**Background**

Research laboratories and small automation shops want a robot hand that uses the tools and containers made for people. Most hands of this kind need a box of drives on the forearm, or drop what they hold when the power goes. We want a left five-finger hand for our catalogue that bolts to a common robot arm and is complete in itself. We expect to sell 100 a year.

**Goals**

- Twenty separately driven axes: sideways swing and three bends in each finger, and four axes in the thumb.
- Make a fist, hook a handle, point, and bring the tips of thumb and index finger together.
- Each digit lifts 1.5 kg on the gripping face of its tip, held straight.
- With the power cut, the hand keeps holding 250 N, either hanging in the hooked fingers or lying across their first links, palm up.
- Any joint crosses its range in 2 s without load.
- 100,000 grasps before the first overhaul. Drives work in short bursts and rest while the hand holds.

**Constraints**

- At most 260 mm from the arm's flange to the longest fingertip, and a palm at most 125 mm wide without the thumb. Nothing sits on the arm except cables.
- Mass 1,000 g.
- Arm flange to ISO 9409-1-50-4-M6: four M6 on a 50 mm circle, 31.5 mm centring, 6 mm dowel.
- 24 V supply, 325 W at most; CAN to the host. Either of two stop contacts must cut the drives.
- No cable shows outside the hand beyond its two plugs.
- Dry, dusty rooms, 10 to 35 °C.
- Making cost below €9,000 a hand, with no large outlay on tools.

We have machining, sheet-metal, welding, printing and assembly departments. Regular suppliers provide castings, forgings, mouldings, extrusions, springs, gears, heat treatment, coatings, motors and electronics.

The designer's answer:

**What the joints must carry**

I start with a straight finger. I allow 38, 34 and 35 mm for its links, and the far end of the gripping face lies 32 mm along the last one. Lifting 1.5 kg there takes 14.7 N × 66 mm = 0.97 N m at the middle joint, 14.7 × 104 = 1.5 N m at the root and, with the load sideways, 14.7 × 123 = 1.8 N m at the swing axis. The thumb's swing sees 14.7 × 129 = 1.9 N m. So I want joints of about 1 and 2 N m, and of 3 N m where the thumb presses against several fingers.

Holding is the harder case. 250 N over four fingers is 62.5 N each. At the middle of a hooked middle link that makes 62.5 × 17 mm = 1.1 N m, and near its end, at 27 mm, 1.7 N m. All of this must hold without power.

**A drive that holds by itself**

Tendons would keep the fingers slim, but their winches need brakes to hold without power, and the flange leaves no forearm to put them in. Planetary gears in the joints run backwards, so they would need twenty brakes. A single-start worm replaces gear and brake together, and turns the motor along the link. I take a lead angle of atan(0.3/3.3) = 5.2°. The mesh then locks while friction stays above 0.091 × cos 20° = 0.085. I reckon with 0.1, which is a thin margin for the mesh alone. The thrust washers at the worm's ends widen it. In the small module they rub at a mean radius of 1.15 mm, against the worm's 1.65, and with a friction of 0.05 they take up 0.05 × 1.15/1.65 = 0.035 of the 0.091. The module then locks down to (0.091 − 0.035) × cos 20° = 0.053 in the mesh.

An ordinary cylindrical worm bears on one or two teeth. At 1.2 N m the small wheel, 9 mm in pitch diameter, sees 1.2/0.0045 = 267 N on teeth 3 mm wide. I therefore use an hourglass worm that wraps the wheel, so that four to five teeth share the load. I expect a flank pressure near 1 GPa, which rules out a bronze wheel. The wheel is hardened 42CrMo4. The worm is cut from 450 HB bar, so no quench warps its thread, and is then hard-chromed.

One module size everywhere would be simplest. But from its axis to its motor's end the 2 N m module is 31.6 mm long, and the next module's tail needs 7.2 mm more: 38.8 mm for a link that I want at 34. Three sizes fit better:

| Module | Centres | Motor | Rated | Count |
|---|---|---|---|---|
| Small | 6.15 mm | 8 mm | 1 N m | 8 |
| Medium | 7.65 mm | 10 mm | 2 N m | 10 |
| Large | 8 mm | 12 mm | 3 N m | 2 |

About 30% of the power gets through, so the gear motors must give 1/(30 × 0.3) = 0.11, 2/(40 × 0.3) = 0.17 and 3/(29 × 0.3) = 0.34 N m. At their current limits they are specified for 0.14, 0.23 and 0.48 N m. That is more than such thin heads usually give continuously, so these are units ordered for short duty.

The wheel turns in flanged bronze bearings. The ring left for them in the small module is 1.9 mm deep, and balls that small would dent under a load held at standstill. In the large module the tooth force gives 621 N/2/(8 × 2.9 mm) = 13 MPa. The worm's thrust goes from its ends into lined washers, and a threaded gland sets its play. The housings are milled from 7075 for lightness.

**Packing a finger**

Each bending joint's motor rides in the link that it moves, and a hexagon pin keys its wheel to the fork before it. With the motor in the link before, the root's motor would have to fit the knuckle, which is only 19 mm long between its two axes.

The lengths follow. In the middle link the motor ends at 27.7 mm and the next tail takes 5.9, which leaves 0.4 mm of the 34. The width adds up too: at the root the fork reaches 8.35 mm from the centre, the cable gap is 1.5 and the cover 0.9, so the link is 21.5 mm wide. At a pitch of 24 mm, neighbours stand 2.5 mm apart. Four fingers then suit a palm 111 mm wide.

Link frames are milled aluminium channels that end in a fork. The module's foot is screwed between the rails. Both are held to ±0.01 mm a side, because the foot has only 0.02 mm of play on each side.

The four fingers are alike, which the cost aim asks for: one set of programs and fixtures makes 400 a year. The same aim settles the covers. There are 13 different nylon pieces, and moulds at perhaps €5,000 each would load the first year's hands with €650 apiece. I have them sintered in PA12 and painted. That needs no draft and allows ribs and bosses wherever the metal offers a rest. The gripping pads are small EPDM pressings, whose moulds are simple.

**Thumb and palm**

The thumb swings about an axis along the hand, rolls about its own length, then bends twice. The roll turns its gripping face toward the fingers. A C-shaped bracket joins swing and roll, and a hooked metacarpal joins roll and root. Both have thin sections close to moving parts. They are milled from titanium all the same, since in 42CrMo4 they would weigh 17 g more. Titanium bends almost twice as far, which the gaps must allow. At the full roll of 60°, half the tip force of the root's peak, 3.6 N m/91 mm/2 = 20 N, bends the bracket's post with 20 × 139.5 = 2.8 N m. The post is 3 × 13 mm and 18.3 mm high, and turns by 2,800 × 18.3/(114,000 × 29.3) = 0.015. That takes 0.015 × 17 = 0.26 of the 0.37 mm between metacarpal and bracket. The 0.11 mm left must also cover tolerances and bearing play; these have to be added up, and the gap widened if they take more. With 1.5 kg sideways on the tip, at most 1.9 N m/15 mm = 127 N pull on the metacarpal's hook, and bend it by 0.14 of the 0.4 mm that it has beside the roll module.

The palm frame is a ribbed 7075 plate. It carries the four swing modules, whose motors lie slanted, the boards and the sockets. A titanium seat under its heel carries the thumb. Milled keys take the swing torque: two M2 screws 5.2 mm apart would otherwise see 2.4 N m/5.2 mm = 460 N each.

The arm's bolts lie under the hand. So the base is bolted on bare; the hand then drops between its two uprights and takes four M4 from the back. With 250 N across the first links, palm up, each upright, 9.5 × 6.7 mm, bends with 250 × 129.5/2 = 16.2 N m. That is about 230 MPa at its foot. Across the lower screw hole only 5.5 mm of width are left, and the stress could reach 375 MPa if the whole moment has entered above it. C45 would have no sure reserve there. The base is therefore titanium Ti-6Al-4V, which yields near 830 MPa, 830/375 = 2.2 times the stress, though it bends almost twice as far and costs more.

**Wires and stopping**

Every module has its own driver board with an angle sensor beside a ring magnet on the wheel. Only four thin cores then run through each digit, in a harness 1.2 mm across, which crosses the bending joints on their axes, under the covers. It is a wearing part. Two switches in series feed the motors, each held on by one of the host's stop lines; an open line cuts the drives, and the worms keep the pose. Motors, washers, O-rings, magnets, connectors and screws are bought.

**Building it**

The worm goes into the housing first, then the wheel is wound into mesh and the bearings are pressed in. Driver and motor follow, and each module is run in alone. Links are pinned bare, wired, then covered. Fingers, boards and thumb seat go on the palm frame, and the shells close round them. The thumb's outer links are pinned after that, and the finished hand goes on its base. That costs service: to change a finger, these links must come off before the palm shell does.

**Check against the brief**

- Axes: met, 20.
- Fist, hook and point: met by ranges of 90° at the root and 100° beyond. The controller must let a finger swing its full 20° only with its neighbours, and stop the tips short of the palm.
- Pinch: met. With the thumb at 65, 20, 51 and 16° and the index at 71, 36 and 9°, the ends of their centre lines come within 3 mm, and small corrections of the angles bring the skins together.
- 1.5 kg at a tip: to be tested. The middle joint needs 0.97 of its 1 N m, and the motors must prove their short-duty torque.
- 250 N without power: to be tested. The 1.7 N m at a hooked joint exceeds the 1.2 N m that the small module can drive, so it must hold what it can't lift; its teeth, pin and housing have yet to be reckoned at 1.7 N m. Vibration may make the worm creep, and the base's uprights need a load test.
- 2 s: met. The slowest, the thumb's root, takes 100/60 = 1.7 s.
- 100,000 grasps: to be tested. Flank pressure, washers and harness are the doubts.
- Length: met, 128.5 + 107 = 235.5 of 260 mm. Palm width: met, 111 of 125 mm. Only cables on the arm: met, as all motors, drivers and boards are in the hand.
- Mass: missed. I estimate 376 g for the fingers, 169 for the thumb and 487 for the palm, about 1.03 kg. The base and the thumb's seat, bracket and metacarpal are titanium, which weighs 4.43/7.85 = 56% of steel; in steel they would add 103 g. Another 32 g must go, and how the palm frame and shells can give them has to be worked out.
- Flange: met, with four holes for M6 on a 50 mm circle, a 31.5 mm spigot and a 6 mm dowel hole. 24 V: met, the motors are wound for it.
- 325 W: to be tested. The motors' limits add up to (8 × 0.4 + 12 × 0.85) × 24 = 322 W, which leaves 3 W for the electronics. The draw of twenty drivers and two boards must be added up, and the controller must cap the motors' total to suit.
- CAN and stop contacts: specified, not yet shown. Either open line is to cut the drives, and a shorted switch to be found before the next start, but the model has bare boards; their circuits must be drawn and tested before release.
- Hidden cables: missed in part. The harness lies open in a groove beside each knuckle and in a loop at the thumb's root. Rubber gaiters must cover both places; their room, drag and weight are still open.
- Dust and temperature: to be tested. O-rings close the gearboxes, but the joints between links are open.
- €9,000: not costed. Alike fingers, three module sizes and untooled covers serve it. Quotes are needed before release, also for the moulds of the three pads and the gaiters, on which the outlay for tools depends.

The model that follows has neither the gaiters nor the lighter palm. The hand can't be released before its uprights and its locked worms have held the 250 N under vibration, since a load could fall; weight and gaiters must be settled before the first delivery.

design.py (build123d, millimetres) builds the pieces and their assembly, and ends with product, the parts list, where each made piece names the folder of its shop programs. Its other words: bodies: what moves as one, the first standing still; joins: how the copies of a body hold; joints: a tree, each at 0 in the pose drawn; couples: gears, screws, belts and cables; cables: drawn only; order: each copy with the way it comes from, and how far; show: about six seconds of the product at work; stands: false if it is held, hung or bolted down; mounted: what a wall, door or bench holds; part_of: the larger machine; carries: the load of its use; yearly: how many are made in a year; spec: the ratings, loads, sizes and flows of such a product; drives: what moves each axis; tools: tool points with their payload; tolerances: datums, sizes and fits that matter, by piece. Part 1 of 3:

FILE: design.py
"""Left five-finger hand with 20 axes, each driven by its own motor through a self-locking hourglass worm."""

import math
from functools import cache
from types import SimpleNamespace as Sizes

from build123d import *


# ---------------------------------------------------------------- Worm modules
# A module's frame: x is the output axis, the worm lies toward +y and the motor toward +z.
WORM_SECTIONS, WORM_SWEEP = 8, 30  # the groove's sections in half a turn; degrees to each side of the wheel's mid plane in which the two touch
ADDENDUM, DEDENDUM, WORM_ADDENDUM, TIP_CLEARANCE, ROOT_ROUND = 1, 1.25, 0.75, 0.2, 0.35  # in gear modules
PRESSURE_ANGLE, LEAST_FLANK = 20, 10
BACKLASH = 0.06  # off the worm's thread; 0.035 is left after plating, which allows centres 0.02 short with the throat 0.03 aside
VOLTS, HEAD_EFFICIENCY, IDLE_AMPS = 24, 0.73, 0.02  # of the gear motors, whose planetary heads have three stages
RUNNING_FIT, JOURNAL_FIT, BOND_FIT, BEARING_FIT = 0.03, 0.015, 0.02, 0.02  # on the diameter, or across flats; the bearings' is a press
END_PLAY, WASHER_T, GLAND_PITCH, NOSE_GAP = 0.005, 0.5, 0.5, 0.1  # the gland is screwed in until the worm has this play at each end
MOTOR_PIN_D, MOTOR_PIN_L, MOTOR_PIN_WALL = 1, 8, 0.2
SEAL_CORD, SEAL_GROOVE_DEPTH, SEAL_GROOVE_W, SEAL_LIP = 0.6, 0.5, 0.7, 0.35
FOOT_PLAY, SHOULDER_PLAY, FORK_PLAY, HUB_PROUD = 0.02, 0.02, 0.05, 0.05  # on each side
FOOT_BAND = 0.01  # plus or minus, on each side of a module's housing and of its channel
LEAD_IN, EDGE_BREAK, BUSH_CHAMFER, REAMING_STOCK = 0.3, 0.15, 0.55, 0.1
PIN_LEAD, PIN_CHAMFER = 0.1, 30  # a hexagon pin's ends: under the flats, and degrees from the end face
KEY_W, KEY_H, KEY_R, SOLE_KEY, TOP_KEY = 1.6, 1.4, 0.7, (7.6, 16.6), (10.7, 16.6)  # astride a medium foot that is held from one side only
FLOOR_BLEND, TAIL_RADII, FOOT_BLEND, FACE_BLEND, SMALL_CORNER = 0.5, (2, 1), 2.6, 1, 1.1
FOOT_TOP, SHELF_L, SHELF_R = -0.9, 11.2, 0.6  # the foot's top runs on under the driver's bridge, as its seat and heat sink
SENSOR_SLOT_W, SENSOR_SLOT_FLOOR, SENSOR_WALL = 2.4, -0.3, 0.6
DRIVER_L, DRIVER_W, DRIVER_T, DRIVER_TONGUE_L, DRIVER_CORNER, DRIVER_SETBACK, DRIVER_BOND = 21.5, 8.6, 0.8, 5.8, 0.6, 0.35, 0.1
DRIVER_BUS_AT, DRIVER_MOTOR_AT = (1.3, 14.3), (0.6, 19.7)  # sockets on the underside, from the tongue's end


def module_sizes(**given):
    """A module's own sizes, with those that follow from them."""
    s = Sizes(**given)
    s.centres = (s.m * s.teeth + s.worm_d) / 2
    s.lead = math.pi * s.m
    s.lead_angle = math.degrees(math.atan(s.m / s.worm_d))
    s.motor_rpm = s.speed * s.teeth / 6
    s.motor_torque = HEAD_EFFICIENCY * (s.motor_amps - IDLE_AMPS) * VOLTS / math.radians(s.speed * s.teeth)
    s.hub = s.half + s.flange_t + HUB_PROUD
    s.bearing_l = s.half + s.flange_t - s.shoulder - SHOULDER_PLAY
    s.gap = s.hub + FORK_PLAY
    s.fork = s.hub + s.cheek_t
    s.floor = s.worm_end + END_PLAY + WASHER_T
    s.bush_l = s.floor - s.bush_start
    s.tail = s.worm_end + WASHER_T + s.tail_wall
    s.gland_d = s.bore + GLAND_PITCH
    s.nose_l = s.face - s.gland_end - NOSE_GAP
    s.pin_at = (s.centres - s.nose_d / 2, s.face - s.nose_l / 2)
    s.crown = s.centres + s.motor_d / 2
    s.foot_y = FOOT_TOP - s.foot_h / 2
    s.sole = FOOT_TOP - s.foot_h
    s.sensor_z = s.bearing_d / 2 + SENSOR_WALL
    s.driver_z = s.sensor_z + DRIVER_SETBACK
    s.shelf = s.driver_z + SHELF_L
    s.bus_z = s.driver_z + DRIVER_BUS_AT[1]
    return s


# Ratings are for short duty: the motor rests while the worm holds. At a friction of 0.1 in mesh, bushes and bearings and 0.05 on the washer,
# a module passes on 29 to 31% of its gear motor's power. Its peak takes 0.13, 0.21 and 0.42 N m from the head, which gives 0.14, 0.23 and 0.48 at motor_amps.
# worm_d is the worm's pitch diameter at its throat, crest_d the diameter over its ends. tail_wall bears the worm's thrust, with 100 MPa at the peak.
SMALL = module_sizes(
    name="Small", m=0.3, teeth=30, worm_d=3.3, crest_d=4.3, crest_end=1.9, thread_end=2.4, turns=5,
    rated=1, peak=1.2, speed=90, motor_d=8, motor_l=19.5, head_l=8.5, motor_g=6, motor_amps=0.4,
    nose_d=6, face=8.2, drive_af=1.5, bore=4.5, journal=3, worm_end=4.4, tail_wall=1, bush_start=2.95, washer=(1.8, 2.8), gland_end=6.1, gland_thread=2, gland_key=2,
    half=4.7, bearing_bore=6, bearing_d=9.8, flange_d=10.8, flange_t=0.5, shoulder=2.6, shoulder_d=7.2,
    wheel_w=3, magnet_d=9.2, magnet_t=1, pin_af=4, pin_fit=0.012, relief_d=4.7, ring_r=5.9, barrel_r=3,
    foot_h=3.5, foot_holes=(8.3, 12.9), screw=1.6, screw_l=12, screw_seat=5.2,
    cheek_t=1.5, cheek_r=4, frame_start=6, floor_t=0.8)
MEDIUM = module_sizes(
    name="Medium", m=0.3, teeth=40, worm_d=3.3, crest_d=4.5, crest_end=2.2, thread_end=2.7, turns=6,
    rated=2, peak=2.4, speed=90, motor_d=10, motor_l=22, head_l=10, motor_g=11, motor_amps=0.85,
    nose_d=8, face=9.6, drive_af=2, bore=5.5, journal=3.6, worm_end=5.5, tail_wall=1.2, bush_start=4.1, washer=(2.4, 3.4), gland_end=7.4, gland_thread=2.4, gland_key=2.5,
    half=6, bearing_bore=7.5, bearing_d=12.8, flange_d=13.8, flange_t=0.5, shoulder=3.2, shoulder_d=9,
    wheel_w=3.6, magnet_d=12, magnet_t=1.2, pin_af=5, pin_fit=0.015, relief_d=5.9, ring_r=7.4, barrel_r=4,
    foot_h=4, foot_holes=(9.8, 15), screw=2, screw_l=16, screw_seat=7.5,
    cheek_t=1.8, cheek_r=5, frame_start=7.2, floor_t=0.8)
LARGE = module_sizes(
    name="Large", m=0.4, teeth=29, worm_d=4.4, crest_d=5.9, crest_end=2.5, thread_end=3.2, turns=5,
    rated=3, peak=3.6, speed=60, motor_d=12, motor_l=27, head_l=12, motor_g=19, motor_amps=0.85,
    nose_d=10, face=11.6, drive_af=2.5, bore=6.5, journal=4.4, worm_end=6.9, tail_wall=1.5, bush_start=4.4, washer=(3, 4.2), gland_end=9, gland_thread=2.8, gland_key=3,
    half=7.1, bearing_bore=8, bearing_d=12.6, flange_d=13.6, flange_t=0.7, shoulder=4.2, shoulder_d=9.5,
    wheel_w=4.8, magnet_d=11.5, magnet_t=1.5, pin_af=5, pin_fit=0.018, relief_d=5.9, ring_r=7.8, barrel_r=5,
    foot_h=4.8, foot_holes=(10.2, 15.6), screw=2.5, screw_l=18, screw_seat=8.2,
    cheek_t=2.5, cheek_r=5, frame_start=7.1, floor_t=1)
MODULES = (SMALL, MEDIUM, LARGE)

# Screws by thread: pitch, close clearance hole, ISO 4762 head diameter, key, counterbore
SCREWS = {
    1.6: Sizes(pitch=0.35, hole=1.7, head=3, key=1.5, bore=3.2),
    2: Sizes(pitch=0.4, hole=2.1, head=3.8, key=1.5, bore=4),
    2.5: Sizes(pitch=0.45, hole=2.6, head=4.5, key=2, bore=4.8),
    3: Sizes(pitch=0.5, hole=3.2, head=5.5, key=2.5, bore=6),
    4: Sizes(pitch=0.7, hole=4.3, head=7, key=3, bore=7.6),
    6: Sizes(pitch=1, hole=6.6, head=10, key=5, bore=10.5),
}

# ---------------------------------------------------------------- Digits
FINGERS = ("index", "middle", "ring", "little")
INDEX_X, FINGER_PITCH, FINGER_Y = -30, 24, 1
ROOT_Z = (124.5, 128.5, 124.5, 115)
SWING_SLANT = (35, 30, 22, 20)  # of the swing motors in the palm
FINGER_POSE = ((0, 0, 0, 0), (0, 0, 24, 37), (0, 0, 48, 49), (0, 10, 90, 80))  # swing, root, mid, tip
FINGER_RANGE = ((-20, 20), (0, 90), (0, 100), (0, 100))
THUMB_X, THUMB_Y, THUMB_SWING_Z, THUMB_ROLL_Z = -19, -5.5, 13, 37.5
THUMB_POSE = (47, 42, 52, 70)  # swing, roll, root, tip
THUMB_RANGE = ((0, 90), (0, 60), (0, 100), (0, 100))
KNUCKLE_L, KNUCKLE_OFFSET, KNUCKLE_ROOF, KNUCKLE_DECK = 19, 2, 8.2, 11.1
METACARPAL_L = 38
CORNER, CHANNEL_BLEND = 1.6, 3.2  # inside corners of milled frames
CABLE_D, TRUNK_D, DATA_LEAD_D, FLEX_T, WIRE_D, CABLE_BEND = 1.2, 1.5, 1, 0.2, 1.5, 3.3  # the bend in diameters
CABLE_Y, CABLE_STANDOFF, CABLE_PLUG_X, CABLE_NOTCH = -1.7, 0.65, 1, 8.5
CABLE_BOW, CABLE_BOW_START, CABLE_BOW_END = 4, 8, (-1, 9)  # the slack in a joint bent square: its corner outside the axis, its start before it, and (y, z) of its end
CABLE_WINDOW_L, CABLE_WINDOW_W, CABLE_GROOVE_W, CABLE_GROOVE_DEPTH, CABLE_GROOVE_FROM = 8.6, 2.1, 1.6, 1.3, 4.5
RAIL_TOP, RAIL_RISE, RAIL_CHAMFER = 4, 0.3, 0.6
RIDGE_H, RIDGE_Y, RIDGE_SEAT, RIDGE_SPOT_D = 1.2, 0.8, 0.8, 3.6  # along the right rail and cheek, above the cable: it keeps the covers' walls and ears off it
CORE_TOP, CORE_LOW_RAIL, CORE_NOTCH, CORE_FLOOR, CORE_SLOPE, CORE_LIP = 2, -0.6, -2.4, -3.2, 22, 0.8  # a fingertip's core
SCREW_TIP_ROOM = 0.5  # in a fingertip's sleeve, for a screw at the top of its length's tolerance
TIP_PAD_SKIN = (0, 1, -0.2)  # from a fingertip's rubber face to its bed

# A link's frame: x is its joint's axis, z runs to the next joint and +y is its back.
# Rows of a cover's skin: z, half width, depth on the gripping side and on the back, corner width, corner heights
WALL, SEAM, FULLNESS = 0.9, 0.1, 0.62
PRINT_PLAY = 0.3  # between a sintered cover and all that it doesn't rest on
SPLIT_Y, COVER_SCREW_Y, COVER_LOBE_R, COVER_BOSS_R, COVER_SEAT = 2.5, 2.4, 3, 2.6, 1.1
COVER_SCREW_L, COVER_SCREW_HEAD, COVER_SCREW_HIGH, GRIP_SCREW_STEP = 3, 3.2, 1.3, 6.2
SPINE_W, HORN_RIB_END, EAR_REST_Y, EAR_REST_END, EAR_REST_R, LEDGE_TOP = 3, 1, (0.9, 2.9), 2.6, 0.9, -2.5  # where the covers rest on housing, cheeks and rails
PROXIMAL = Sizes(
    name="Proximal", drive=MEDIUM, next=SMALL, length=38, neck=9.5, screw_z=16.5,
    root_ear=3.5, side_start=7, palm_start=7.5, back_start=1, notch=(7.4, 9.5), ear=4.5, palm_end=8.6,
    rows=((-9, 10.75, 8.2, 13.8, 8, 4.2, 8), (4, 10.75, 8.4, 14, 8, 4.2, 8), (12, 10.75, 8.8, 14.2, 8, 4.4, 8),
          (20, 10.75, 8.8, 14.2, 8.5, 5, 8), (31, 10.75, 6.6, 14, 8.5, 4, 7.5), (44, 10.75, 6.2, 12.4, 8.5, 3.4, 6)))
MIDDLE = Sizes(
    name="Middle", drive=SMALL, next=SMALL, length=34, neck=8, screw_z=15.5,
    root_ear=0, side_start=4.4, palm_start=6.4, back_start=1.5, notch=(4.8, 8.5), ear=4.5, palm_end=8.3,
    rows=((-7, 9.15, 6.5, 11.2, 6, 3.2, 5.5), (5, 9.15, 6.7, 11.4, 6, 3.2, 5.5), (14.5, 9.15, 7.5, 11.6, 7, 4.2, 5.8),
          (26, 9.15, 6.4, 11.5, 7.5, 3.6, 5.5), (40, 9.15, 6, 11, 7.5, 2.8, 5)))
DISTAL = Sizes(
    name="Distal", drive=SMALL, length=35, core_half=6.3, core_shoulder=5.6, core_nose=3.4, core_end=30.8, slope_from=22, split=1, nail=(21.5, 32.5, 8),
    pad=((21, 4.6), (28.3, 3.6)), root_ear=0, side_start=5.4, palm_start=5.9, back_start=1.5,
    rows=((-7, 7.95, 6.1, 11.4, 5.2, 3, 6.4), (5, 7.95, 6.2, 11.45, 5.2, 3, 6.4), (14, 7.95, 6.8, 11.5, 5.8, 3.8, 6.4),
          (22.5, 7.7, 6.8, 11.5, 6, 4.2, 6.5), (28, 7.1, 5.5, 11.4, 6.2, 5.2, 6.5), (31.7, 5.6, 3.4, 9.4, 5, 5, 5.4),
          (34, 3.3, 0.3, 6.6, 2.9, 2.9, 3), (35, 0.8, -2.3, 3.9, 0.6, 0.6, 0.6)))
THUMB_PROXIMAL = Sizes(
    name="Thumb proximal", drive=LARGE, next=MEDIUM, length=54, neck=17, screw_z=18.5, ridge_step=32,
    root_ear=6, side_start=8.5, palm_start=8.5, back_start=2, notch=(7.5, 11), ear=5.5, palm_end=10.3,
    rows=((-10, 12.75, 9.2, 15.2, 10, 4, 9.5), (6, 12.75, 9.8, 15.3, 10, 4, 9.5), (16, 12.75, 11, 15.3, 10.5, 6, 9.5),
          (32, 12.75, 10.8, 15.3, 11, 8, 10), (45, 12.2, 8.6, 15.1, 10.5, 5.5, 9.5), (61, 11.8, 7.5, 14, 9.5, 3.4, 7)))
THUMB_DISTAL = Sizes(
    name="Thumb distal", drive=MEDIUM, length=41, core_half=8.4, core_shoulder=6.2, core_nose=4, core_end=35.7, slope_from=25, split=1, nail=(34, 39, 1.5),
    pad=((23, 6), (32.8, 4.6)), root_ear=0, side_start=6.6, palm_start=7.2, back_start=1.5,
    rows=((-9, 10.15, 7.2, 13.9, 7, 4, 7.5), (6, 10.15, 7.4, 13.95, 7, 4, 7.5), (16, 10.15, 9, 14, 8, 6, 8),
          (26, 9.4, 8.2, 14, 8.2, 7, 8), (32, 8.4, 6.2, 13.9, 7.5, 7, 8), (37, 6.4, 2.8, 11.5, 5.8, 6, 6.2),
          (40, 3.4, -1.4, 8.4, 3.1, 3.1, 3.1), (41, 0.8, -4.2, 5.8, 0.6, 0.6, 0.6)))

# Thumb root: the bracket turns on the swing module and carries the roll module; the metacarpal forks round that
BRACKET_HUB_R, BRACKET_SOLE, BRACKET_HUB_TOP, BRACKET_POST, BRACKET_ARM = 6.5, 23, 26.4, (9, 12), (44.7, 55.7)
BRACKET_W = 2 * BRACKET_HUB_R
SWING_PIN_HEAD_D, SWING_PIN_HEAD_T, SWING_PIN_NECK_D, SWING_PIN_NECK_L, SWING_PIN_TOP = 11, 2, 4.8, 1.2, 24
SWING_PIN_LAND_D, SWING_PIN_LAND_H = 7.6, 0.15  # on the head: it alone bears on the wheel
BRACKET_SOCKET_TOP, BRACKET_PILOT_TOP, BRACKET_PILOT_D = 24.2, 24.4, 4.95  # the blind hexagon and its pilot hole, under the screw's seat
SWING_SCREW, SWING_SCREW_L, SWING_SCREW_HEAD = 3, 8, 6.72  # ISO 10642
METACARPAL_BRIDGE, METACARPAL_HEEL, METACARPAL_NECK_H, METACARPAL_BLOCK, METACARPAL_FLARE = (7.8, 10.2), 4.4, 3.8, 12, 20
THENAR_OUTLINE = ((15.5, 10), (12, -3), (19, -13), (26, -27), (32, -31), (42, -23), (50, -13), (49, 0), (43, 12), (35, 19), (21.5, 20.5))  # z, y
THENAR_MIDDLE = (31, -2)
THENAR_ROWS = ((13.2, 1), (14.4, 0.99), (16, 0.86), (17, 0.6), (17.4, 0.3))  # x, size of the outline there
THENAR_SCREWS, THENAR_SADDLE, THENAR_CABLE_Y, THENAR_SEAT, THENAR_SCREW_L = (21.5, 27), (19, 29.5), 3, 14, 6

# ---------------------------------------------------------------- Palm
# Rows: z, left, right, front and back, corner width, corner heights
PALM_ROWS = ((9, -43.5, 41.5, -25, 25, 17, 15, 12), (18, -45, 46.5, -24.1, 25, 17, 15, 12), (32, -47, 52, -22.7, 24.5, 17, 15, 11.5),
             (48, -46.5, 57, -21.1, 23.5, 17, 15, 10.5), (68, -46, 61, -19.1, 22, 17, 14.5, 9), (88, -46.5, 62.7, -17.1, 20.5, 16, 14, 7.5),
             (103, -47.8, 63, -15.6, 19.6, 16, 13, 6.8), (119, -48, 63, -14, 19, 16, 12, 6.4))
PALM_TOP = ((-52, 112.6), (-39, 113.6), (-21, 116.3), (6, 116.6), (28, 113), (51, 106.3), (66, 102.6))
PALM_WALL, PALM_FRONT_WALL, PALM_SPLIT = 1.8, 3, 12
PALM_SLOPE = 13  # the top falls toward the front, so that the fingers close over it
PALM_SLOT, PALM_FLOOR_OPENING = (-42.4, 54.8, -6.2, 15.8), (-34.8, 34.8, -17, 21.5, 4)
THUMB_NOTCH = ((-50, 70.5), (-32, 65.5), (-21, 58.5), (-12, 51), (-6.7, 42.5), (-4.5, 30))
THUMB_NOTCH_LIP, THUMB_NOTCH_FLOOR, THUMB_NOTCH_STEP = 14, 11.5, -27
THUMB_BAY, THUMB_BAY_FOOT, THUMB_CABLE_SLOT = (-4.8, 69.9), 23, 3  # inner corner of the wall round the thumb root
THUMB_RELIEF, THUMB_RELIEF_END = ((5, 13, 0), (12, 22, 3.5), (14.7, 31, 6), (14.7, 46, 6), (5, 59, 0)), -33  # in the back shell's edge, for the spread and rolled thumb
PAD_OUTLINE = ((-33.5, 96), (-28, 102.5), (-17, 106), (0, 106.8), (20, 104.4), (35, 99.5), (44.5, 93), (49.7, 82), (51, 70), (49, 52),
               (44.6, 36), (38.4, 26), (29, 21.8), (19, 21.4), (11.5, 25), (6.5, 32), (2.3, 43), (-2.4, 52.6), (-8.5, 58.3), (-19, 64),
               (-30, 70.5), (-35.5, 82))
PAD_T, PAD_CROWN_AT, PAD_CROWN_R, PAD_SUNK, PAD_EDGE, PAD_PLAY = 4, (12, 70), 750, 1.2, 1, 0.25
PALM_POSTS, PALM_POST_D, PALM_REST_AT, PALM_REST_D, PALM_RIB_T, PALM_RIB_H = ((8, 75.5), (25.5, 30)), 5, (6.4, 7.2), 4, 1.8, 5.5  # behind the pad
SHELL_SCREWS = ((-34, 78), (32.5, 70.5), (45.5, 45), (37.5, 21))  # the last is beside the frame
SHELL_BOSS_D, SHELL_SEAT, SHELL_SCREW_L, INSERT_D, INSERT_L = 7, 18, 10, 3.5, 4

FRAME_PADS, FRAME_FACE, FRAME_BACK, SOCKET_SEAT, SOCKET_PLAY = FINGER_Y + KNUCKLE_OFFSET + MEDIUM.half, 12.5, 16.5, 15, 1
FRAME_SOLE, FRAME_HEEL_HALF, FRAME_HEEL_TOP, FRAME_BAND_BOTTOM, FRAME_PAD_RIM, FRAME_BOSS_D = 7, 9, 16, 11, 0.4, 5
FRAME_RIB_BACK, FRAME_RIB_TAPER = 21, (44, 104)
FRAME_BAYS = ((-44, -28, 44, 3.5), (-17, -10, 26, 3.2), (-3, 21, 19.5, 11.5), (28.3, 60, 26.3, 8.7))  # between the ribs on its back: left, right, bottom, radius
FRAME_EDGE = ((36.6, 24.3, -3.1), (37, 35, 7.5), (45.5, 45, 4.5), (52, 89, 4), (24, 101.5, 4), (0, 106, 4), (-35.5, 101.5, 4), (-35, 76, 4), (-36, 62, -6),
              (-36, 34, -6), (-30.5, 25, 3))  # above the band
UPRIGHT_X, UPRIGHT_FRONT, UPRIGHT_TOP, UPRIGHT_R, UPRIGHT_FILLET, UPRIGHT_CHAMFER = (24, 33.5), 9.8, 26, 1.5, 1, 1
BASE_SCREW, BASE_SCREW_L, BASE_SCREW_Z = 4, 10, (14.8, 22)
SEAT_SOLE, SEAT_HALF, SEAT_FRONT, SEAT_RING_R, SEAT_CORNER, SEAT_KEY_END, SEAT_FIT = 2, 11.5, -11.5, 7.9, 2.8, 18, 0.05  # the thumb's seat
SEAT_SCREWS, SEAT_SCREW, SEAT_SCREW_L, SEAT_SCREW_Z, FRAME_THREAD, FRAME_DRILLED = ((-5.5, 12.5), (5.5, 12.5), (0, 17.5)), 3, 8, 5.2, 7.1, 7.9
BASE_H, BASE_W, BASE_STEP_H, BASE_STEP_W = 9, 76, 3.5, 67
BASE_D, BASE_R, BASE_STEP_D, BASE_STEP_R, BASE_POCKET_PLAY, BASE_POCKET_ENDS = 50, 16, 49, 14, 0.3, (-29, 20.5)
# The tool side of ISO 9409-1-50-4-M6. The bare base is bolted to the arm from above; the hand is then set on its uprights and screwed on from the back.
FLANGE_AT, FLANGE_PCD, FLANGE_THREAD, FLANGE_HEAD_SEAT, FLANGE_SPIGOT, FLANGE_SPIGOT_L, FLANGE_DOWEL = (0, -1), 50, 6, 3, 31.5, 2, 6
POWER_SOCKET = Sizes(at=(9, 31.5), plug=12, nose=6.5, thread=16, pitch=1.5, flange=20, face=3, tail=15, cup=4, spot=2, nut=19, nut_t=3)  # M12 T-coded
DATA_SOCKET = Sizes(at=(37, 35), plug=8, nose=6, thread=10, pitch=0.75, flange=13, face=3, tail=12, cup=3, spot=1.2, nut=12, nut_t=2.5)  # M8 A-coded
BOARD_AT, BOARD_L, BOARD_W, BOARD_T, BOARD_CORNER, BOARD_HOLES, BOARD_HOLE_D = (19, 53), 43, 20, 1.6, 1.5, 37, 2.2
DIGIT_SOCKETS, HEEL_SOCKET, POWER_INLET, DATA_INLET, BOARD_LINK = (-17, -8.5, 0, 8.5, 17), -16.8, 0.5, 11, 0  # along the boards' edges
POWER_PEG_AT, POWER_PEG_D = -5.4, 3  # the inlet socket's peg
SMALL_PLUG_H, POWER_PLUG_H, POWER_PLUG_PITCH, FLEX_PLUG_H = 0.9, 2.3, 3, 0.5  # of the wires above the board
SUPPLY_ARCH, SUPPLY_LEVEL = (-9.5, -13), (36, 40.5)  # y of the supply wires' arches, and z where they are level with the plug
STANDOFF_L, STANDOFF_AF, STANDOFF_STUD, BOARD_SCREW_L = 8, 3.5, 5, 5


# ================================================================ Outlines and skins
def belt(*circles):
    """The face inside a belt that runs counter-clockwise round circles (u, v, radius); a negative radius is an inside corner, 0 a sharp one."""
    runs = []
    for (u0, v0, r0), (u1, v1, r1) in zip(circles, circles[1:] + circles[:1]):
        heading = math.atan2(v1 - v0, u1 - u0) - math.asin((r1 - r0) / math.hypot(u1 - u0, v1 - v0))
        way, out = Vector(math.cos(heading), math.sin(heading)), Vector(math.sin(heading), -math.cos(heading))
        runs.append((Vector(u0, v0) + out * r0, Vector(u1, v1) + out * r1, way))
    edges = []
    for (start, end, way), (following, _, _) in zip(runs, runs[1:] + runs[:1]):
        edges.append(Edge.make_line(start, end))
        if (following - end).length > 1e-6:
            edges.append(Edge.make_tangent_arc(end, way, following))
    return Face(Wire(edges))


def panel(u0, u1, v0, v1, r=0):
    """A rectangle by its sides, with corners of radius r."""
    return belt((u0 + r, v0 + r, r), (u1 - r, v0 + r, r), (u1 - r, v1 - r, r), (u0 + r, v1 - r, r))


def mirrored(*circles):
    """A belt that is symmetric about v, from the circles of its right half, bottom to top."""
    return belt(*circles, *((-u, v, r) for u, v, r in reversed(circles) if u))


def across(face, x0=-40, x1=40):
    """Extrudes a side view (y, z) from x0 to x1."""
    return Solid.extrude(face.moved(Plane.YZ.offset(x0).location), (x1 - x0, 0, 0))


def through(face, y0=-40, y1=40):
    """Extrudes a front view (x, z) from y0 to y1."""
    return Solid.extrude(face.moved(Plane.XZ.offset(-y0).location), (0, y1 - y0, 0))


def section(z, x0, x1, y0, y1, across_x, low, high):
    """A skin's outline at z: four flats, joined by corners that are across_x wide, and low or high deep."""
    corners = (((x1, y0), (-across_x, 0), (0, low)), ((x1, y1), (0, -high), (-across_x, 0)), ((x0, y1), (across_x, 0), (0, -high)), ((x0, y0), (0, low), (across_x, 0)))
    poles = [[Vector(*c, z) + Vector(leg) * share for leg, share in ((a, 1), (a, 1 - FULLNESS), (b, 1 - FULLNESS), (b, 1))] for c, a, b in corners]
    return Wire([edge for p, q in zip(poles, poles[1:] + poles[:1]) for edge in (Edge.make_bezier(*p), Edge.make_line(p[-1], q[0]))])


def evened(rows, count=16):
    """Rows at even steps, on curves that pass through the given ones and never overshoot them."""
    steps = [math.hypot(b[0] - a[0], max(abs(v - u) for u, v in zip(a[1:5], b[1:5]))) for a, b in zip(rows, rows[1:])]
    rates = [[(v - u) / h for u, v in zip(a, b)] for a, b, h in zip(rows, rows[1:], steps)]
    slopes = [rates[0], *([2 * p * q / (p + q) if p * q > 0 else 0 for p, q in zip(a, b)] for a, b in zip(rates, rates[1:])), rates[-1]]
    out = []
    for i in range(count):
        run, k = i * sum(steps) / (count - 1), 0
        while k < len(steps) - 1 and run > steps[k]:
            run, k = run - steps[k], k + 1
        t, h = run / steps[k], steps[k]
        out.append([(1 + 2 * t) * (1 - t) ** 2 * a + t * (1 - t) ** 2 * h * p + t * t * (3 - 2 * t) * b + t * t * (t - 1) * h * q
                    for a, b, p, q in zip(rows[k], rows[k + 1], slopes[k], slopes[k + 1])])
    return out


@cache
def skin(rows, wall=0, front=0):
    """The smooth solid through rows, or with a wall the room inside it; front is a thicker wall toward -y."""
    inset = [(z, x0 + wall, x1 - wall, y0 + (front or wall), y1 - wall, a - wall, b - wall, c - wall) for z, x0, x1, y0, y1, a, b, c in rows]
    return Solid.make_loft([section(*row) for row in evened(inset)])


def link_skin(link, wall=0):
    rows = [row for row in link.rows if row[4] > 4 * wall]
    return skin(tuple((z, -half, half, -palm, back, *corners) for z, half, palm, back, *corners in rows), wall)


def smooth(points):
    """The face inside a closed curve through points."""
    return Face(Wire([Edge.make_spline([Vector(p) for p in points], periodic=True)]))


def hexagon(flats):
    corner = flats / math.sqrt(3)
    return belt(*((corner * math.cos(k * math.pi / 3), corner * math.sin(k * math.pi / 3), 0) for k in range(6)))


def disc(d, u=0, v=0):
    return Face(Wire.make_circle(d / 2)).moved(Pos(u, v))


def moved_to(face, u, v):
    return face.moved(Pos(u, v))


def turned(*points):
    """A half section (radius, z), ready to revolve about z."""
    return Face(Wire.make_polygon([(r, 0, z) for r, z in points]))


def stepped_hole(*steps):
    """The room of a hole along z, from (diameter, z from, z to) of each of its steps."""
    return Solid.revolve(turned((0, steps[0][1]), *((d / 2, z) for d, z0, z1 in steps for z in (z0, z1)), (0, steps[-1][2])), 360, Axis.Z)


def drilled_hole(d, bottom, top):
    """The room of a hole along z, with the point of a 118 degree drill below bottom."""
    return Solid.revolve(turned((0, bottom - 0.3 * d), (d / 2, bottom), (d / 2, top), (0, top)), 360, Axis.Z)


def lead_in(d, z, way, size=LEAD_IN):
    """The chamfer at z of a hole that opens toward way (1 or -1) along z."""
    return Solid.revolve(turned((0, z - way * size), (d / 2, z - way * size), (d / 2 + size, z), (0, z)), 360, Axis.Z)


def pin_hole(s, start, end):
    """The room of a joint's hexagon pin along z, with a lead-in at each end."""
    return [Solid.extrude(hexagon(s.pin_af).moved(Pos(0, 0, start)), (0, 0, end - start)), lead_in(s.pin_af, start, -1), lead_in(s.pin_af, end, 1)]


def along_x(y, z):
    return Plane.YZ.location * Pos(y, z)


def along_y(x, z):
    return Pos(x, 0, z) * Rot(-90, 0, 0)


# ================================================================ Worm modules
def housing_profile(s):
    inner, outer = TAIL_RADII
    shoulder = [(s.centres - s.bore / 2 + LEAD_IN, inner - s.tail, inner)] if s.tail > s.ring_r + LEAD_IN else []
    return belt((0, 0, s.ring_r), *shoulder, (s.crown - outer, outer - s.tail, outer), (s.crown, s.face, 0),
                (FOOT_TOP + FACE_BLEND, s.face + FACE_BLEND, -FACE_BLEND), (FOOT_TOP - SHELF_R, s.shelf - SHELF_R, SHELF_R), (s.foot_y, s.foot_holes[1], s.foot_h / 2),
                (s.sole - FOOT_BLEND, s.frame_start - LEAD_IN, -FOOT_BLEND))


def sensor_slot(s):
    r = SENSOR_SLOT_W / 2
    return belt((0, s.sensor_z + r, r), (0, s.face + SMALL_CORNER, r))


def gland_tapped(s):
    """Where the housing's thread for the gland ends."""
    return s.gland_end - s.gland_thread - 1.5 * GLAND_PITCH


def worm_chamber(s):
    """The room for worm, gland and motor's nose, along z; its floor takes the thrust, and is blended into the wall."""
    with BuildPart() as room:
        add(stepped_hole((s.bore, -s.floor, gland_tapped(s)), (s.gland_d, gland_tapped(s), s.gland_end), (s.nose_d, s.gland_end, s.face)))
        fillet(room.faces().sort_by(Axis.Z)[0].edges(), FLOOR_BLEND)
    return room.part


def housing(s):
    chamber = worm_chamber(s)
    with BuildPart() as box:
        add(across(housing_profile(s), -s.half, s.half))
        chamfer([edge for side in box.faces().filter_by(Axis.X) for edge in side.edges()], LEAD_IN)  # leads the foot into its channel
        with BuildSketch(Plane.XY.offset(-s.tail - 1)) as barrel:
            add(mirrored((s.half, -2 * s.ring_r, 0), (s.half - s.barrel_r, s.crown - s.barrel_r, s.barrel_r)))
        extrude(barrel.sketch, 4 * s.face, mode=Mode.INTERSECT)
        with Locations(along_x(0, 0)):  # both output bearings sit in one bore, reamed H7
            Cylinder(s.bearing_d / 2, 2 * s.half, mode=Mode.SUBTRACT)
            add([lead_in(s.bearing_d, way * s.half, way) for way in (1, -1)], mode=Mode.SUBTRACT)
        with Locations((0, s.centres)):
            add([chamber, lead_in(s.nose_d, s.face, 1)], mode=Mode.SUBTRACT)
        with Locations(along_x(*s.pin_at)):
            Cylinder(MOTOR_PIN_D / 2, 2 * s.half, mode=Mode.SUBTRACT)
        with Locations(*(along_x(s.foot_y, z) for z in s.foot_holes)):
            Cylinder(SCREWS[s.screw].hole / 2, 2 * s.half, mode=Mode.SUBTRACT)
        add(across(sensor_slot(s), SENSOR_SLOT_FLOOR, s.half), mode=Mode.SUBTRACT)
    return box.part


def half_tooth(s, r, backlash=0):
    """Half the angle that one of the wheel's involute teeth fills at radius r, with the backlash beside it."""
    pitch = s.m * s.teeth / 2
    base = pitch * math.cos(math.radians(PRESSURE_ANGLE))
    involute = lambda r: math.tan(a := math.acos(min(base / r, 1))) - a
    return (s.lead / 2 + backlash) / (2 * pitch) + involute(pitch) - involute(r)


def worm_waist(s):
    """Radius of the arc on which the worm's crests wrap the wheel, and where it meets the full diameter."""
    arc = s.m * (s.teeth / 2 - WORM_ADDENDUM)
    return arc, math.sqrt(arc ** 2 - (s.centres - s.crest_d / 2) ** 2)


def tooth_flank(s, turn, side, radius, aside):
    """z of the helical wheel's flank over a point of the worm, when that point has turned so many degrees out of the wheel's mid plane."""
    x, y = radius * math.sin(math.radians(aside)), s.centres - radius * math.cos(math.radians(aside))
    middle = 2 * (math.pi * (turn - aside / 360) + x / s.worm_d) / s.teeth
    z = y * math.tan(middle)
    for _ in range(10):
        z = y * math.tan(middle + side * half_tooth(s, math.hypot(y, z), BACKLASH))
    return z


def worm_flank(s, turn, side, count=7):
    """(radius, z) up one flank of the groove, so many turns from the throat. It is the envelope of the wheel's tooth over its face, so that
    four to five teeth bear along lines; where it would overhang it is relieved for the tool."""
    tip, foot = s.m * (s.teeth / 2 + ADDENDUM + TIP_CLEARANCE), s.m * (s.teeth / 2 - WORM_ADDENDUM - TIP_CLEARANCE)
    flank = []
    for k in range(count):
        r = tip + (foot - tip) * k / (count - 1)
        radius = s.centres - r * math.cos(2 * math.pi * turn / s.teeth + side * half_tooth(s, r, BACKLASH))
        reach = max(side * tooth_flank(s, turn, side, radius, aside) for aside in range(-WORM_SWEEP, WORM_SWEEP + 1, 3))
        if flank:
            reach = max(reach, side * flank[-1][1] + (radius - flank[-1][0]) * math.tan(math.radians(LEAST_FLANK)))
        flank.append((radius, side * reach))
    return flank


def worm_groove(s, turn):
    """The groove's section in a plane through the axis; it winds right-handed."""
    low, high = ([Vector(r, 0, z) for r, z in worm_flank(s, turn, side)] for side in (-1, 1))
    edges = [Edge.make_spline(low), Edge.make_line(low[-1], high[-1]), Edge.make_spline(high[::-1]), Edge.make_line(high[0], low[0])]
    return Wire(edges).moved(Rot(0, 0, 360 * turn))


def worm_socket(s):
    """Depth of the hexagon for the motor's shaft, and of its pilot hole."""
    return 1.2 * s.drive_af, 1.6 * s.drive_af


def worm(s):
    """Its thrust leaves by the ends of its journals, where the radius is least."""
    arc, reach = worm_waist(s)
    socket, pilot = worm_socket(s)
    crest, journal, end = s.crest_d / 2, (s.journal - JOURNAL_FIT) / 2, s.worm_end
    half = [(crest, reach), (crest, s.crest_end), (journal, s.thread_end), (journal, end - EDGE_BREAK), (journal - EDGE_BREAK, end), (0, end)]
    with BuildPart() as part:
        with BuildSketch(Plane.XZ):
            with BuildLine():
                Polyline(*half, *((r, -z) for r, z in reversed(half)))
                ThreePointArc((crest, -reach), (s.centres - arc, 0), (crest, reach))
            make_face()
        revolve(axis=Axis.Z)
        for half_turn in range(-s.turns, s.turns):
            add(Solid.make_loft([worm_groove(s, (half_turn + k / WORM_SECTIONS) / 2) for k in range(WORM_SECTIONS + 1)]), mode=Mode.SUBTRACT)
        with Locations((0, 0, end)):
            Cylinder(s.drive_af / 2 - RUNNING_FIT, pilot, align=(Align.CENTER, Align.CENTER, Align.MAX), mode=Mode.SUBTRACT)
        extrude(hexagon(s.drive_af).moved(Pos(0, 0, end)), -socket, mode=Mode.SUBTRACT)
    return part.part


def tooth_outline(s):
    """The wheel's involute teeth, one of them on +x."""
    pitch = s.m * s.teeth / 2
    root, tip = pitch - DEDENDUM * s.m, pitch + ADDENDUM * s.m
    foot = root + ROOT_ROUND * s.m
    edges = []
    for k in range(s.teeth):
        at = lambda r, side, k=k: Vector(r * math.cos(a := 2 * math.pi * k / s.teeth + side * half_tooth(s, r)), r * math.sin(a))
        rising, falling = ([at(r, side) for r in (foot, (foot + pitch) / 2, pitch, tip)] for side in (-1, 1))
        edges += [Edge.make_spline(rising), Edge.make_line(rising[-1], falling[-1]), Edge.make_spline(falling[::-1]),
                  Edge.make_three_point_arc(falling[0], at(root, 0, k + 0.5), at(foot, -1, k + 1))]
    return Wire(edges)


def wheel(s):
    """A helical involute wheel, which its worm envelops; any wheel runs with any worm of its size."""
    twist = math.degrees(s.wheel_w / 2 * math.tan(math.radians(s.lead_angle)) / (s.m * s.teeth / 2))
    seat, journal = (s.shoulder_d - BOND_FIT) / 2, (s.bearing_bore - JOURNAL_FIT) / 2
    half = [(seat, s.shoulder), (journal, s.shoulder), (journal, s.hub - LEAD_IN), (journal - LEAD_IN, s.hub), (0, s.hub)]
    with BuildPart() as part:
        revolve(turned(*half, *((r, -z) for r, z in reversed(half))), Axis.Z)
        teeth = tooth_outline(s)
        add(Solid.make_loft([teeth.moved(Pos(0, 0, way * s.wheel_w / 2) * Rot(0, 0, way * twist)) for way in (-1, 1)], ruled=True))
        extrude(hexagon(s.pin_af), s.hub, both=True, mode=Mode.SUBTRACT)
        with Locations(Location(), Rot(180, 0, 0)):  # the pin grips between the shoulders only, so that it can't swell the journals
            add(drilled_hole(s.relief_d, s.shoulder, s.hub), mode=Mode.SUBTRACT)
    return part.part


def bush(s):
    """Carries the worm's tail. Its chamfer clears the blend at the end of the bore, which the reamer doesn't reach."""
    outer, inner = (s.bore - BOND_FIT) / 2, s.journal / 2
    with BuildPart() as part:
        revolve(turned((inner + EDGE_BREAK, 0), (outer, 0), (outer, s.bush_l - BUSH_CHAMFER), (outer - BUSH_CHAMFER, s.bush_l), (inner, s.bush_l), (inner, EDGE_BREAK)), Axis.Z)
    return part.part


def gland(s):
    """Carries the worm's front journal and its thrust, and sets its play; the key's hexagon also passes the motor's shaft."""
    pilot, thread, length = (s.bore - JOURNAL_FIT) / 2, s.gland_d / 2, s.gland_end - s.bush_start
    run_out, reamed = length - s.gland_thread, s.worm_end - s.bush_start
    with BuildPart() as part:
        revolve(turned((0, 0), (pilot - EDGE_BREAK, 0), (pilot, EDGE_BREAK), (pilot, run_out), (thread, run_out + thread - pilot),
                       (thread, length - LEAD_IN), (thread - LEAD_IN, length), (0, length)), Axis.Z)
        add([stepped_hole((s.journal, 0, reamed), (s.journal - REAMING_STOCK, reamed, s.bush_l)), lead_in(s.journal, 0, -1, EDGE_BREAK)], mode=Mode.SUBTRACT)
        extrude(hexagon(s.gland_key), length, mode=Mode.SUBTRACT)
    return part.part


def seal_at(s):
    """The middle of the O-ring's groove, from the bearing's inner face."""
    return s.bearing_l - SEAL_LIP - SEAL_GROOVE_W / 2


def bearing(s):
    """A flanged plain bearing of the output: it bears the tooth force at standstill, which would dent a ball bearing of this size."""
    outer, flange, under = (s.bearing_d + BEARING_FIT) / 2, s.flange_d / 2, s.bearing_l - s.flange_t
    with BuildPart() as part:
        revolve(turned((0, 0), (outer - EDGE_BREAK, 0), (outer, EDGE_BREAK), (outer, under), (flange, under), (flange, s.bearing_l - LEAD_IN),
                       (flange - LEAD_IN, s.bearing_l), (0, s.bearing_l)), Axis.Z)
        add([stepped_hole((s.bearing_bore, 0, s.bearing_l)), lead_in(s.bearing_bore, 0, -1, EDGE_BREAK)], mode=Mode.SUBTRACT)
        with Locations((0, 0, seal_at(s))):
            Cylinder(s.bearing_bore / 2 + SEAL_GROOVE_DEPTH, SEAL_GROOVE_W, mode=Mode.SUBTRACT)
    return part.part


def pin_end(s):
    """Radii between which the ends of a hexagon pin are chamfered, and the chamfer's length; it is flat, so that the corners bear far into the cheeks."""
    small, large = s.pin_af / 2 - PIN_LEAD, s.pin_af / 2 + 2 * LEAD_IN
    return small, large, (large - small) * math.tan(math.radians(PIN_CHAMFER))


def pin(s):
    """The hexagon carries the torque, with 200 MPa on the cheeks at the peak. Pins are gauged and paired with their holes, so that the light press only takes up the play."""
    small, large, length = pin_end(s)
    half = [(large, s.fork - length), (small, s.fork), (0, s.fork)]
    with BuildPart() as part:
        extrude(hexagon(s.pin_af + s.pin_fit), s.fork, both=True)
        revolve(turned(*half, *((r, -z) for r, z in reversed(half))), Axis.Z, mode=Mode.INTERSECT)
    return part.part


def swing_pin_depths():
    """The swing pin's length over its head, and where its thread and its tap drill end."""
    top, pitch = SWING_PIN_TOP - (THUMB_SWING_Z - LARGE.hub), SCREWS[SWING_SCREW].pitch
    tip = top + BRACKET_HUB_TOP - SWING_PIN_TOP - SWING_SCREW_L
    return top, tip - 2 * pitch, tip - 4 * pitch


def make_swing_pin():
    """The thumb's swing has no fork: a screw in this pin clamps the wheel between the head's land and the bracket.
    The head's rim reaches under the lower bearing, and holds the thumb in its module against a pull."""
    (small, large, length), (top, tapped, drilled) = pin_end(LARGE), swing_pin_depths()
    with BuildPart() as part:
        extrude(hexagon(LARGE.pin_af + LARGE.pin_fit).moved(Pos(0, 0, SWING_PIN_NECK_L)), top - SWING_PIN_NECK_L)
        revolve(turned((0, 0), (large, 0), (large, top - length), (small, top), (0, top)), Axis.Z, mode=Mode.INTERSECT)
        add(stepped_hole((SWING_PIN_HEAD_D, -SWING_PIN_HEAD_T, -SWING_PIN_LAND_H), (SWING_PIN_LAND_D, -SWING_PIN_LAND_H, 0), (SWING_PIN_NECK_D, 0, SWING_PIN_NECK_L)))
        add([drilled_hole(SWING_SCREW - SCREWS[SWING_SCREW].pitch, drilled, top), stepped_hole((SWING_SCREW, tapped, top))], mode=Mode.SUBTRACT)
    return part.part


def driver_outline():
    half, r = DRIVER_W / 2, DRIVER_CORNER
    return belt((r - half, r, r), (-r, r, r), (r, DRIVER_TONGUE_L - r, -r), (half - r, DRIVER_TONGUE_L + r, r), (half - r, DRIVER_L - r, r), (r - half, DRIVER_L - r, r))


def make_driver_board():
    with BuildPart() as board:
        extrude(driver_outline(), DRIVER_T)
    return board.part


# Bought parts of a module
def washer(s):
    inner, outer = s.washer
    with BuildPart() as ring:
        revolve(turned((inner / 2, 0), (outer / 2, 0), (outer / 2, WASHER_T), (inner / 2, WASHER_T)), Axis.Z)
    return ring.part


def seal(s):
    with BuildPart() as ring:
        Torus((s.bearing_bore + SEAL_CORD) / 2, SEAL_CORD / 2)
    return ring.part


def magnet(s):
    with BuildPart() as ring:
        revolve(turned((s.shoulder_d / 2, 0), (s.magnet_d / 2, 0), (s.magnet_d / 2, s.magnet_t), (s.shoulder_d / 2, s.magnet_t)), Axis.Z)
    return ring.part


def make_motor_pin():
    """ISO 8752, as it sits in its hole."""
    r = MOTOR_PIN_D / 2
    half = [(r - MOTOR_PIN_WALL, MOTOR_PIN_L / 2), (r - MOTOR_PIN_WALL / 2, MOTOR_PIN_L / 2), (r, MOTOR_PIN_L / 2 - LEAD_IN)]
    with BuildPart() as tube:
        revolve(turned(*half, *((r, -z) for r, z in reversed(half))), Axis.Z)
    return tube.part


def motor_case(s):
    """Brushless motor and planetary head. The pin in the nose's groove holds it, takes its torque and turns its lead toward the driver."""
    r, nose, shaft, (pin_y, pin_z) = s.motor_d / 2, (s.nose_d - BOND_FIT) / 2, s.journal / 2 + RUNNING_FIT, s.pin_at
    with BuildPart() as case:
        revolve(turned((shaft, -s.nose_l), (nose - EDGE_BREAK, -s.nose_l), (nose, EDGE_BREAK - s.nose_l), (nose, 0), (r, 0),
                       (r, s.head_l - EDGE_BREAK), (r - EDGE_BREAK, s.head_l), (r, s.head_l + EDGE_BREAK), (r, s.motor_l - LEAD_IN), (r - LEAD_IN, s.motor_l),
                       (0, s.motor_l), (0, s.motor_d / 4), (shaft, s.motor_d / 4)), Axis.Z)
        with Locations(along_x(pin_y - s.centres, pin_z - s.face)):
            Cylinder(MOTOR_PIN_D / 2, s.motor_d, mode=Mode.SUBTRACT)
    return case.part


def motor_shaft(s):
    reach = s.face - s.worm_end + worm_socket(s)[0] - NOSE_GAP
    with BuildPart() as shaft:
        add(stepped_hole((s.journal, -s.nose_l, s.motor_d / 4 - RUNNING_FIT)))
        extrude(hexagon(s.drive_af - RUNNING_FIT), -reach)
    return shaft.part


def cap_screw(d, length):
    """ISO 4762."""
    size, tip = SCREWS[d], 0.12 * d
    with BuildPart() as screw:
        revolve(turned((0, -length), (d / 2 - tip, -length), (d / 2, tip - length), (d / 2, 0), (size.head / 2, 0), (size.head / 2, 0.9 * d),
                       (size.head / 2 - 0.08 * d, d), (0, d)), Axis.Z)
        extrude(hexagon(size.key).moved(Pos(0, 0, d)), -0.55 * d, mode=Mode.SUBTRACT)
    return screw.part


def make_swing_screw():
    """ISO 10642."""
    r, head, tip = SWING_SCREW / 2, SWING_SCREW_HEAD / 2, 0.1 * SWING_SCREW
    with BuildPart() as screw:
        revolve(turned((0, -SWING_SCREW_L), (r - tip, -SWING_SCREW_L), (r, tip - SWING_SCREW_L), (r, r - head), (head, 0), (0, 0)), Axis.Z)
        extrude(hexagon(2 * SWING_SCREW / 3), -0.4 * SWING_SCREW, mode=Mode.SUBTRACT)
    return screw.part


def make_cover_screw():
    """ISO 7045 M1.6."""
    r, tip = SMALL.screw / 2, 0.12 * SMALL.screw
    with BuildPart() as screw:
        revolve(turned((0, -COVER_SCREW_L), (r - tip, -COVER_SCREW_L), (r, tip - COVER_SCREW_L), (r, 0), (COVER_SCREW_HEAD / 2, 0),
                       (COVER_SCREW_HEAD / 2, 0.45 * COVER_SCREW_HIGH), (COVER_SCREW_HEAD / 3.2, COVER_SCREW_HIGH), (0, COVER_SCREW_HIGH)), Axis.Z)
        with BuildSketch(Plane.XY.offset(COVER_SCREW_HIGH)):
            for turn in (0, 90):
                Rectangle(2 * r, r / 2, rotation=turn)
        extrude(amount=-COVER_SCREW_HIGH / 2, mode=Mode.SUBTRACT)
    return screw.part


# ================================================================ Link frames
def floor_end(s):
    return s.foot_holes[1] + s.foot_h / 2 + WALL


def frame_profile(link):
    s, r = link.drive, SMALL_CORNER
    bottom = s.sole - s.floor_t
    return belt((bottom + r / 2, s.frame_start + r / 2, r / 2), (RAIL_TOP - CORNER, s.frame_start + CORNER, CORNER), (0, link.length, link.next.cheek_r),
                (s.sole + RAIL_RISE - FOOT_BLEND, floor_end(s) + FOOT_BLEND, -FOOT_BLEND), (bottom, floor_end(s), 0))


def frame_channel(link):
    """Between the rails: as wide as the module's foot, then as wide as the next module's hub."""
    foot, fork, step = link.drive.half + FOOT_PLAY, link.next.gap, link.length - link.neck
    r = math.copysign(CHANNEL_BLEND, fork - foot)
    return mirrored((foot, 0, 0), (foot + r, step - 1.5 * CHANNEL_BLEND, -r), (fork - r, step, r), (fork, link.length + 2 * link.next.cheek_r, 0))


def cable_window(link):
    r = CABLE_WINDOW_W / 2
    return belt(*((CABLE_Y, link.drive.bus_z + way * (CABLE_WINDOW_L / 2 - r), r) for way in (-1, 1)))


def cover_screw_spots(link):
    """(y, z) of the back cover's screws and of the gripping cover's."""
    return [(COVER_SCREW_Y, link.screw_z + step) for step in (0, GRIP_SCREW_STEP)]


def cheek_step(link, top, reach=20):
    """Where a cheek steps in to a smaller joint, as far up as top."""
    return panel(-reach, top, link.length - link.neck, link.length + reach, CORNER)

def ear_rest(link):
    """x of the ridge under the cover's ear."""
    return link.rows[-1][1] - WALL - PRINT_PLAY


def anvil_bore(s):
    """Through the ridge, to the end of a joint's pin."""
    return round(2 * s.pin_af / math.sqrt(3) + 2 * LEAD_IN, 1)


def foot_keys():
    """Side views of the two keys that take a module's torque off its screws."""
    sole = MEDIUM.sole
    return [panel(sole - KEY_W, sole - FOOT_PLAY, *SOLE_KEY, KEY_R), panel(FOOT_TOP + FOOT_PLAY, FOOT_TOP + KEY_W, *TOP_KEY, KEY_R)]


def key_pair(way):
    """The keys on the right (1) or left (-1) face of the module."""
    with BuildPart() as keys:
        add([across(key, way * (MEDIUM.half - KEY_H), way * MEDIUM.half) for key in foot_keys()])
        chamfer(keys.faces().group_by(Axis.X)[0 if way > 0 else -1].edges(), LEAD_IN)
    return keys.part


def foot_screw_holes(s, seat):
    """Counterbore and clearance in the left rail, thread in the right one."""
    size = SCREWS[s.screw]
    hole = stepped_hole((size.bore, -2 * s.fork, -seat), (size.hole, -seat, 0), (s.screw, 0, 2 * s.fork))
    return [hole.moved(along_x(s.foot_y, z)) for z in s.foot_holes]


def link_frame(link):
    s, following = link.drive, link.next
    with BuildPart() as frame:
        add(across(frame_profile(link), -s.fork, s.fork))
        bottom = s.sole - s.floor_t
        extrude(mirrored((s.fork - RAIL_CHAMFER - 1, bottom - 1, 0), (s.fork + 1, bottom + RAIL_CHAMFER + 1, 0), (s.fork + 1, s.crown, 0)), 2 * link.length, mode=Mode.INTERSECT)
        add(through(frame_channel(link), s.sole), mode=Mode.SUBTRACT)
        if following.fork < s.fork:  # the cheeks step in to the smaller joint
            add([across(cheek_step(link, RIDGE_Y), following.fork, 20), across(cheek_step(link, 20), -20, -following.fork)], mode=Mode.SUBTRACT)
        add(across(cable_window(link), 0), mode=Mode.SUBTRACT)
        mouth = frame.edges(Select.LAST).group_by(Axis.X)[-1]
        chamfer(mouth, LEAD_IN)  # no edge bears on the cable
        add(across(frame_profile(link), s.fork, s.fork + RIDGE_H) & across(panel(RIDGE_Y, 20, 0, 2 * link.length)))
        if hasattr(link, "ridge_step"):  # where the cover narrows
            add(across(panel(0, 20, link.ridge_step, 2 * link.length), ear_rest(link)), mode=Mode.SUBTRACT)
        with Locations(along_x(0, link.length)):  # the pin comes from the left
            add([*pin_hole(following, -following.fork, 20)[:2], stepped_hole((anvil_bore(following), following.fork, 20))], mode=Mode.SUBTRACT)
        add(foot_screw_holes(s, s.screw_seat), mode=Mode.SUBTRACT)
        with Locations(*(along_x(*spot) for spot in cover_screw_spots(link))):
            add(stepped_hole((SMALL.screw, -s.fork, s.fork + RIDGE_SEAT), (RIDGE_SPOT_D, s.fork + RIDGE_SEAT, 20)), mode=Mode.SUBTRACT)
    return frame.part


def core_block(link):
    """Where the fingertip's solid end begins, just past the motor."""
    return link.drive.face + link.drive.motor_l + 2 * LEAD_IN


def core_seat(link):
    """The left rail's outside, on which the screws bear."""
    return link.drive.screw_l - link.core_half


def core_flanks(link, start, play=0):
    """The circles of a core's outline from start on; it only narrows toward the nose, so that the fingertip slides on."""
    r, block, floor = CORNER, core_block(link), floor_end(link.drive)
    flank = lambda half: [(half + play, start, 0), (half - 2 * r, floor, 2 * r + play), (link.core_shoulder - 2 * r, block - r, 2 * r + play), (link.core_nose - r, link.core_end - r, r + play)]
    return [*flank(link.core_half), *((-x, z, r) for x, z, r in reversed(flank(core_seat(link))))]


def core_plan(link):
    """The core's outline, with the fork for the module's foot."""
    s, r = link.drive, SMALL_CORNER
    foot, floor = s.half + FOOT_PLAY, floor_end(s) + LEAD_IN
    return belt((foot, s.frame_start, 0), *core_flanks(link, s.frame_start), (-foot, s.frame_start, 0), (r - foot, floor - r, -r), (foot - r, floor - r, -r))


def core_slope(link, play=0):
    """The underside rises toward the nose, inside the fingertip's curve: (y, z) where it starts and ends."""
    sole, start, end = link.drive.sole, link.slope_from + play / math.sin(math.radians(CORE_SLOPE)), link.core_end + play
    return (sole, start), (sole + (end - start) * math.tan(math.radians(CORE_SLOPE)), end)


def core_side(link, play=0):
    heel, nose = core_slope(link, play)
    return belt((heel[0], 0, 0), (CORE_TOP + play, 0, 0), (CORE_TOP + play, nose[1], 0), (*nose, 0), (*heel, 0))


def core_pocket(link):
    """The room for shelf, driver and motor, over the floor that ties the rails together."""
    s, r = link.drive, SMALL_CORNER
    foot, board = s.half + FOOT_PLAY, SMALL.half + FOOT_PLAY
    return mirrored((foot, s.foot_holes[0], 0), (foot - r, s.shelf, r), (board - r, core_block(link) - r, r))


def core_window(link):
    """The floor ends before the slope would thin it to an edge."""
    s, board = link.drive, SMALL.half + FOOT_PLAY
    start = link.slope_from + (CORE_FLOOR - s.sole - CORE_LIP) / math.tan(math.radians(CORE_SLOPE))
    return panel(-board, board, start, core_block(link), SMALL_CORNER)


def core_notch(link):
    """Where the cable dips through the right rail, which is low as far as this."""
    return link.drive.foot_holes[1] + link.drive.screw / 2 + WALL, link.drive.bus_z + CABLE_D


def tip_core(link):
    s, (start, end) = link.drive, core_notch(link)
    with BuildPart() as core:
        add(through(core_plan(link)))
        add(across(core_side(link)), mode=Mode.INTERSECT)
        add([through(core_pocket(link), CORE_FLOOR), through(core_window(link))], mode=Mode.SUBTRACT)
        add([across(panel(CORE_LOW_RAIL, 20, 0, end), 0), across(panel(CORE_NOTCH, 20, start, end), 0)], mode=Mode.SUBTRACT)
        add(foot_screw_holes(s, core_seat(link)), mode=Mode.SUBTRACT)
    return core.part


def yoke_side():
    """Seen along the root axis: the root cheeks, the deck, and the two legs that straddle the swing module."""
    s, r = MEDIUM, SMALL_CORNER
    front, back, toe = KNUCKLE_OFFSET - s.fork, KNUCKLE_OFFSET + s.fork, -s.cheek_r
    return belt((front, toe, 0), (KNUCKLE_OFFSET - s.gap, toe, 0), (KNUCKLE_OFFSET - s.gap + r / 2 + 1, KNUCKLE_ROOF - r / 2 - 1, -r / 2 - 1),
                (KNUCKLE_OFFSET + s.gap - r / 2 - 1, KNUCKLE_ROOF - r / 2 - 1, -r / 2 - 1), (KNUCKLE_OFFSET + s.gap, toe, 0), (back, toe, 0),
                (back - CORNER, KNUCKLE_DECK - 1, CORNER), (0, KNUCKLE_L, s.cheek_r), (front + CORNER, KNUCKLE_DECK - 1, CORNER))


def yoke_front():
    """Seen along the swing axis: the legs' taper, and the gap for the root module."""
    s, r, top = MEDIUM, SMALL_CORNER, KNUCKLE_L + MEDIUM.cheek_r
    return mirrored((0, 0, s.cheek_r), (s.fork - 2 * CORNER, KNUCKLE_ROOF - 1, 2 * CORNER), (s.fork, top, 0), (s.gap, top, 0), (s.gap - r, KNUCKLE_DECK + r, -r))


def yoke_groove():
    r = CABLE_GROOVE_W / 2
    return belt((0, 0, r), (0, KNUCKLE_L - CABLE_GROOVE_FROM - r, r))


def make_knuckle_yoke():
    s = MEDIUM
    with BuildPart() as yoke:
        add(across(yoke_side()))
        add(through(yoke_front()), mode=Mode.INTERSECT)
        with Locations(along_x(0, KNUCKLE_L), Pos(0, KNUCKLE_OFFSET, 0) * along_y(0, 0)):
            add(pin_hole(s, -s.fork, s.fork), mode=Mode.SUBTRACT)
        add(across(yoke_groove(), s.fork - CABLE_GROOVE_DEPTH), mode=Mode.SUBTRACT)
    return yoke.part
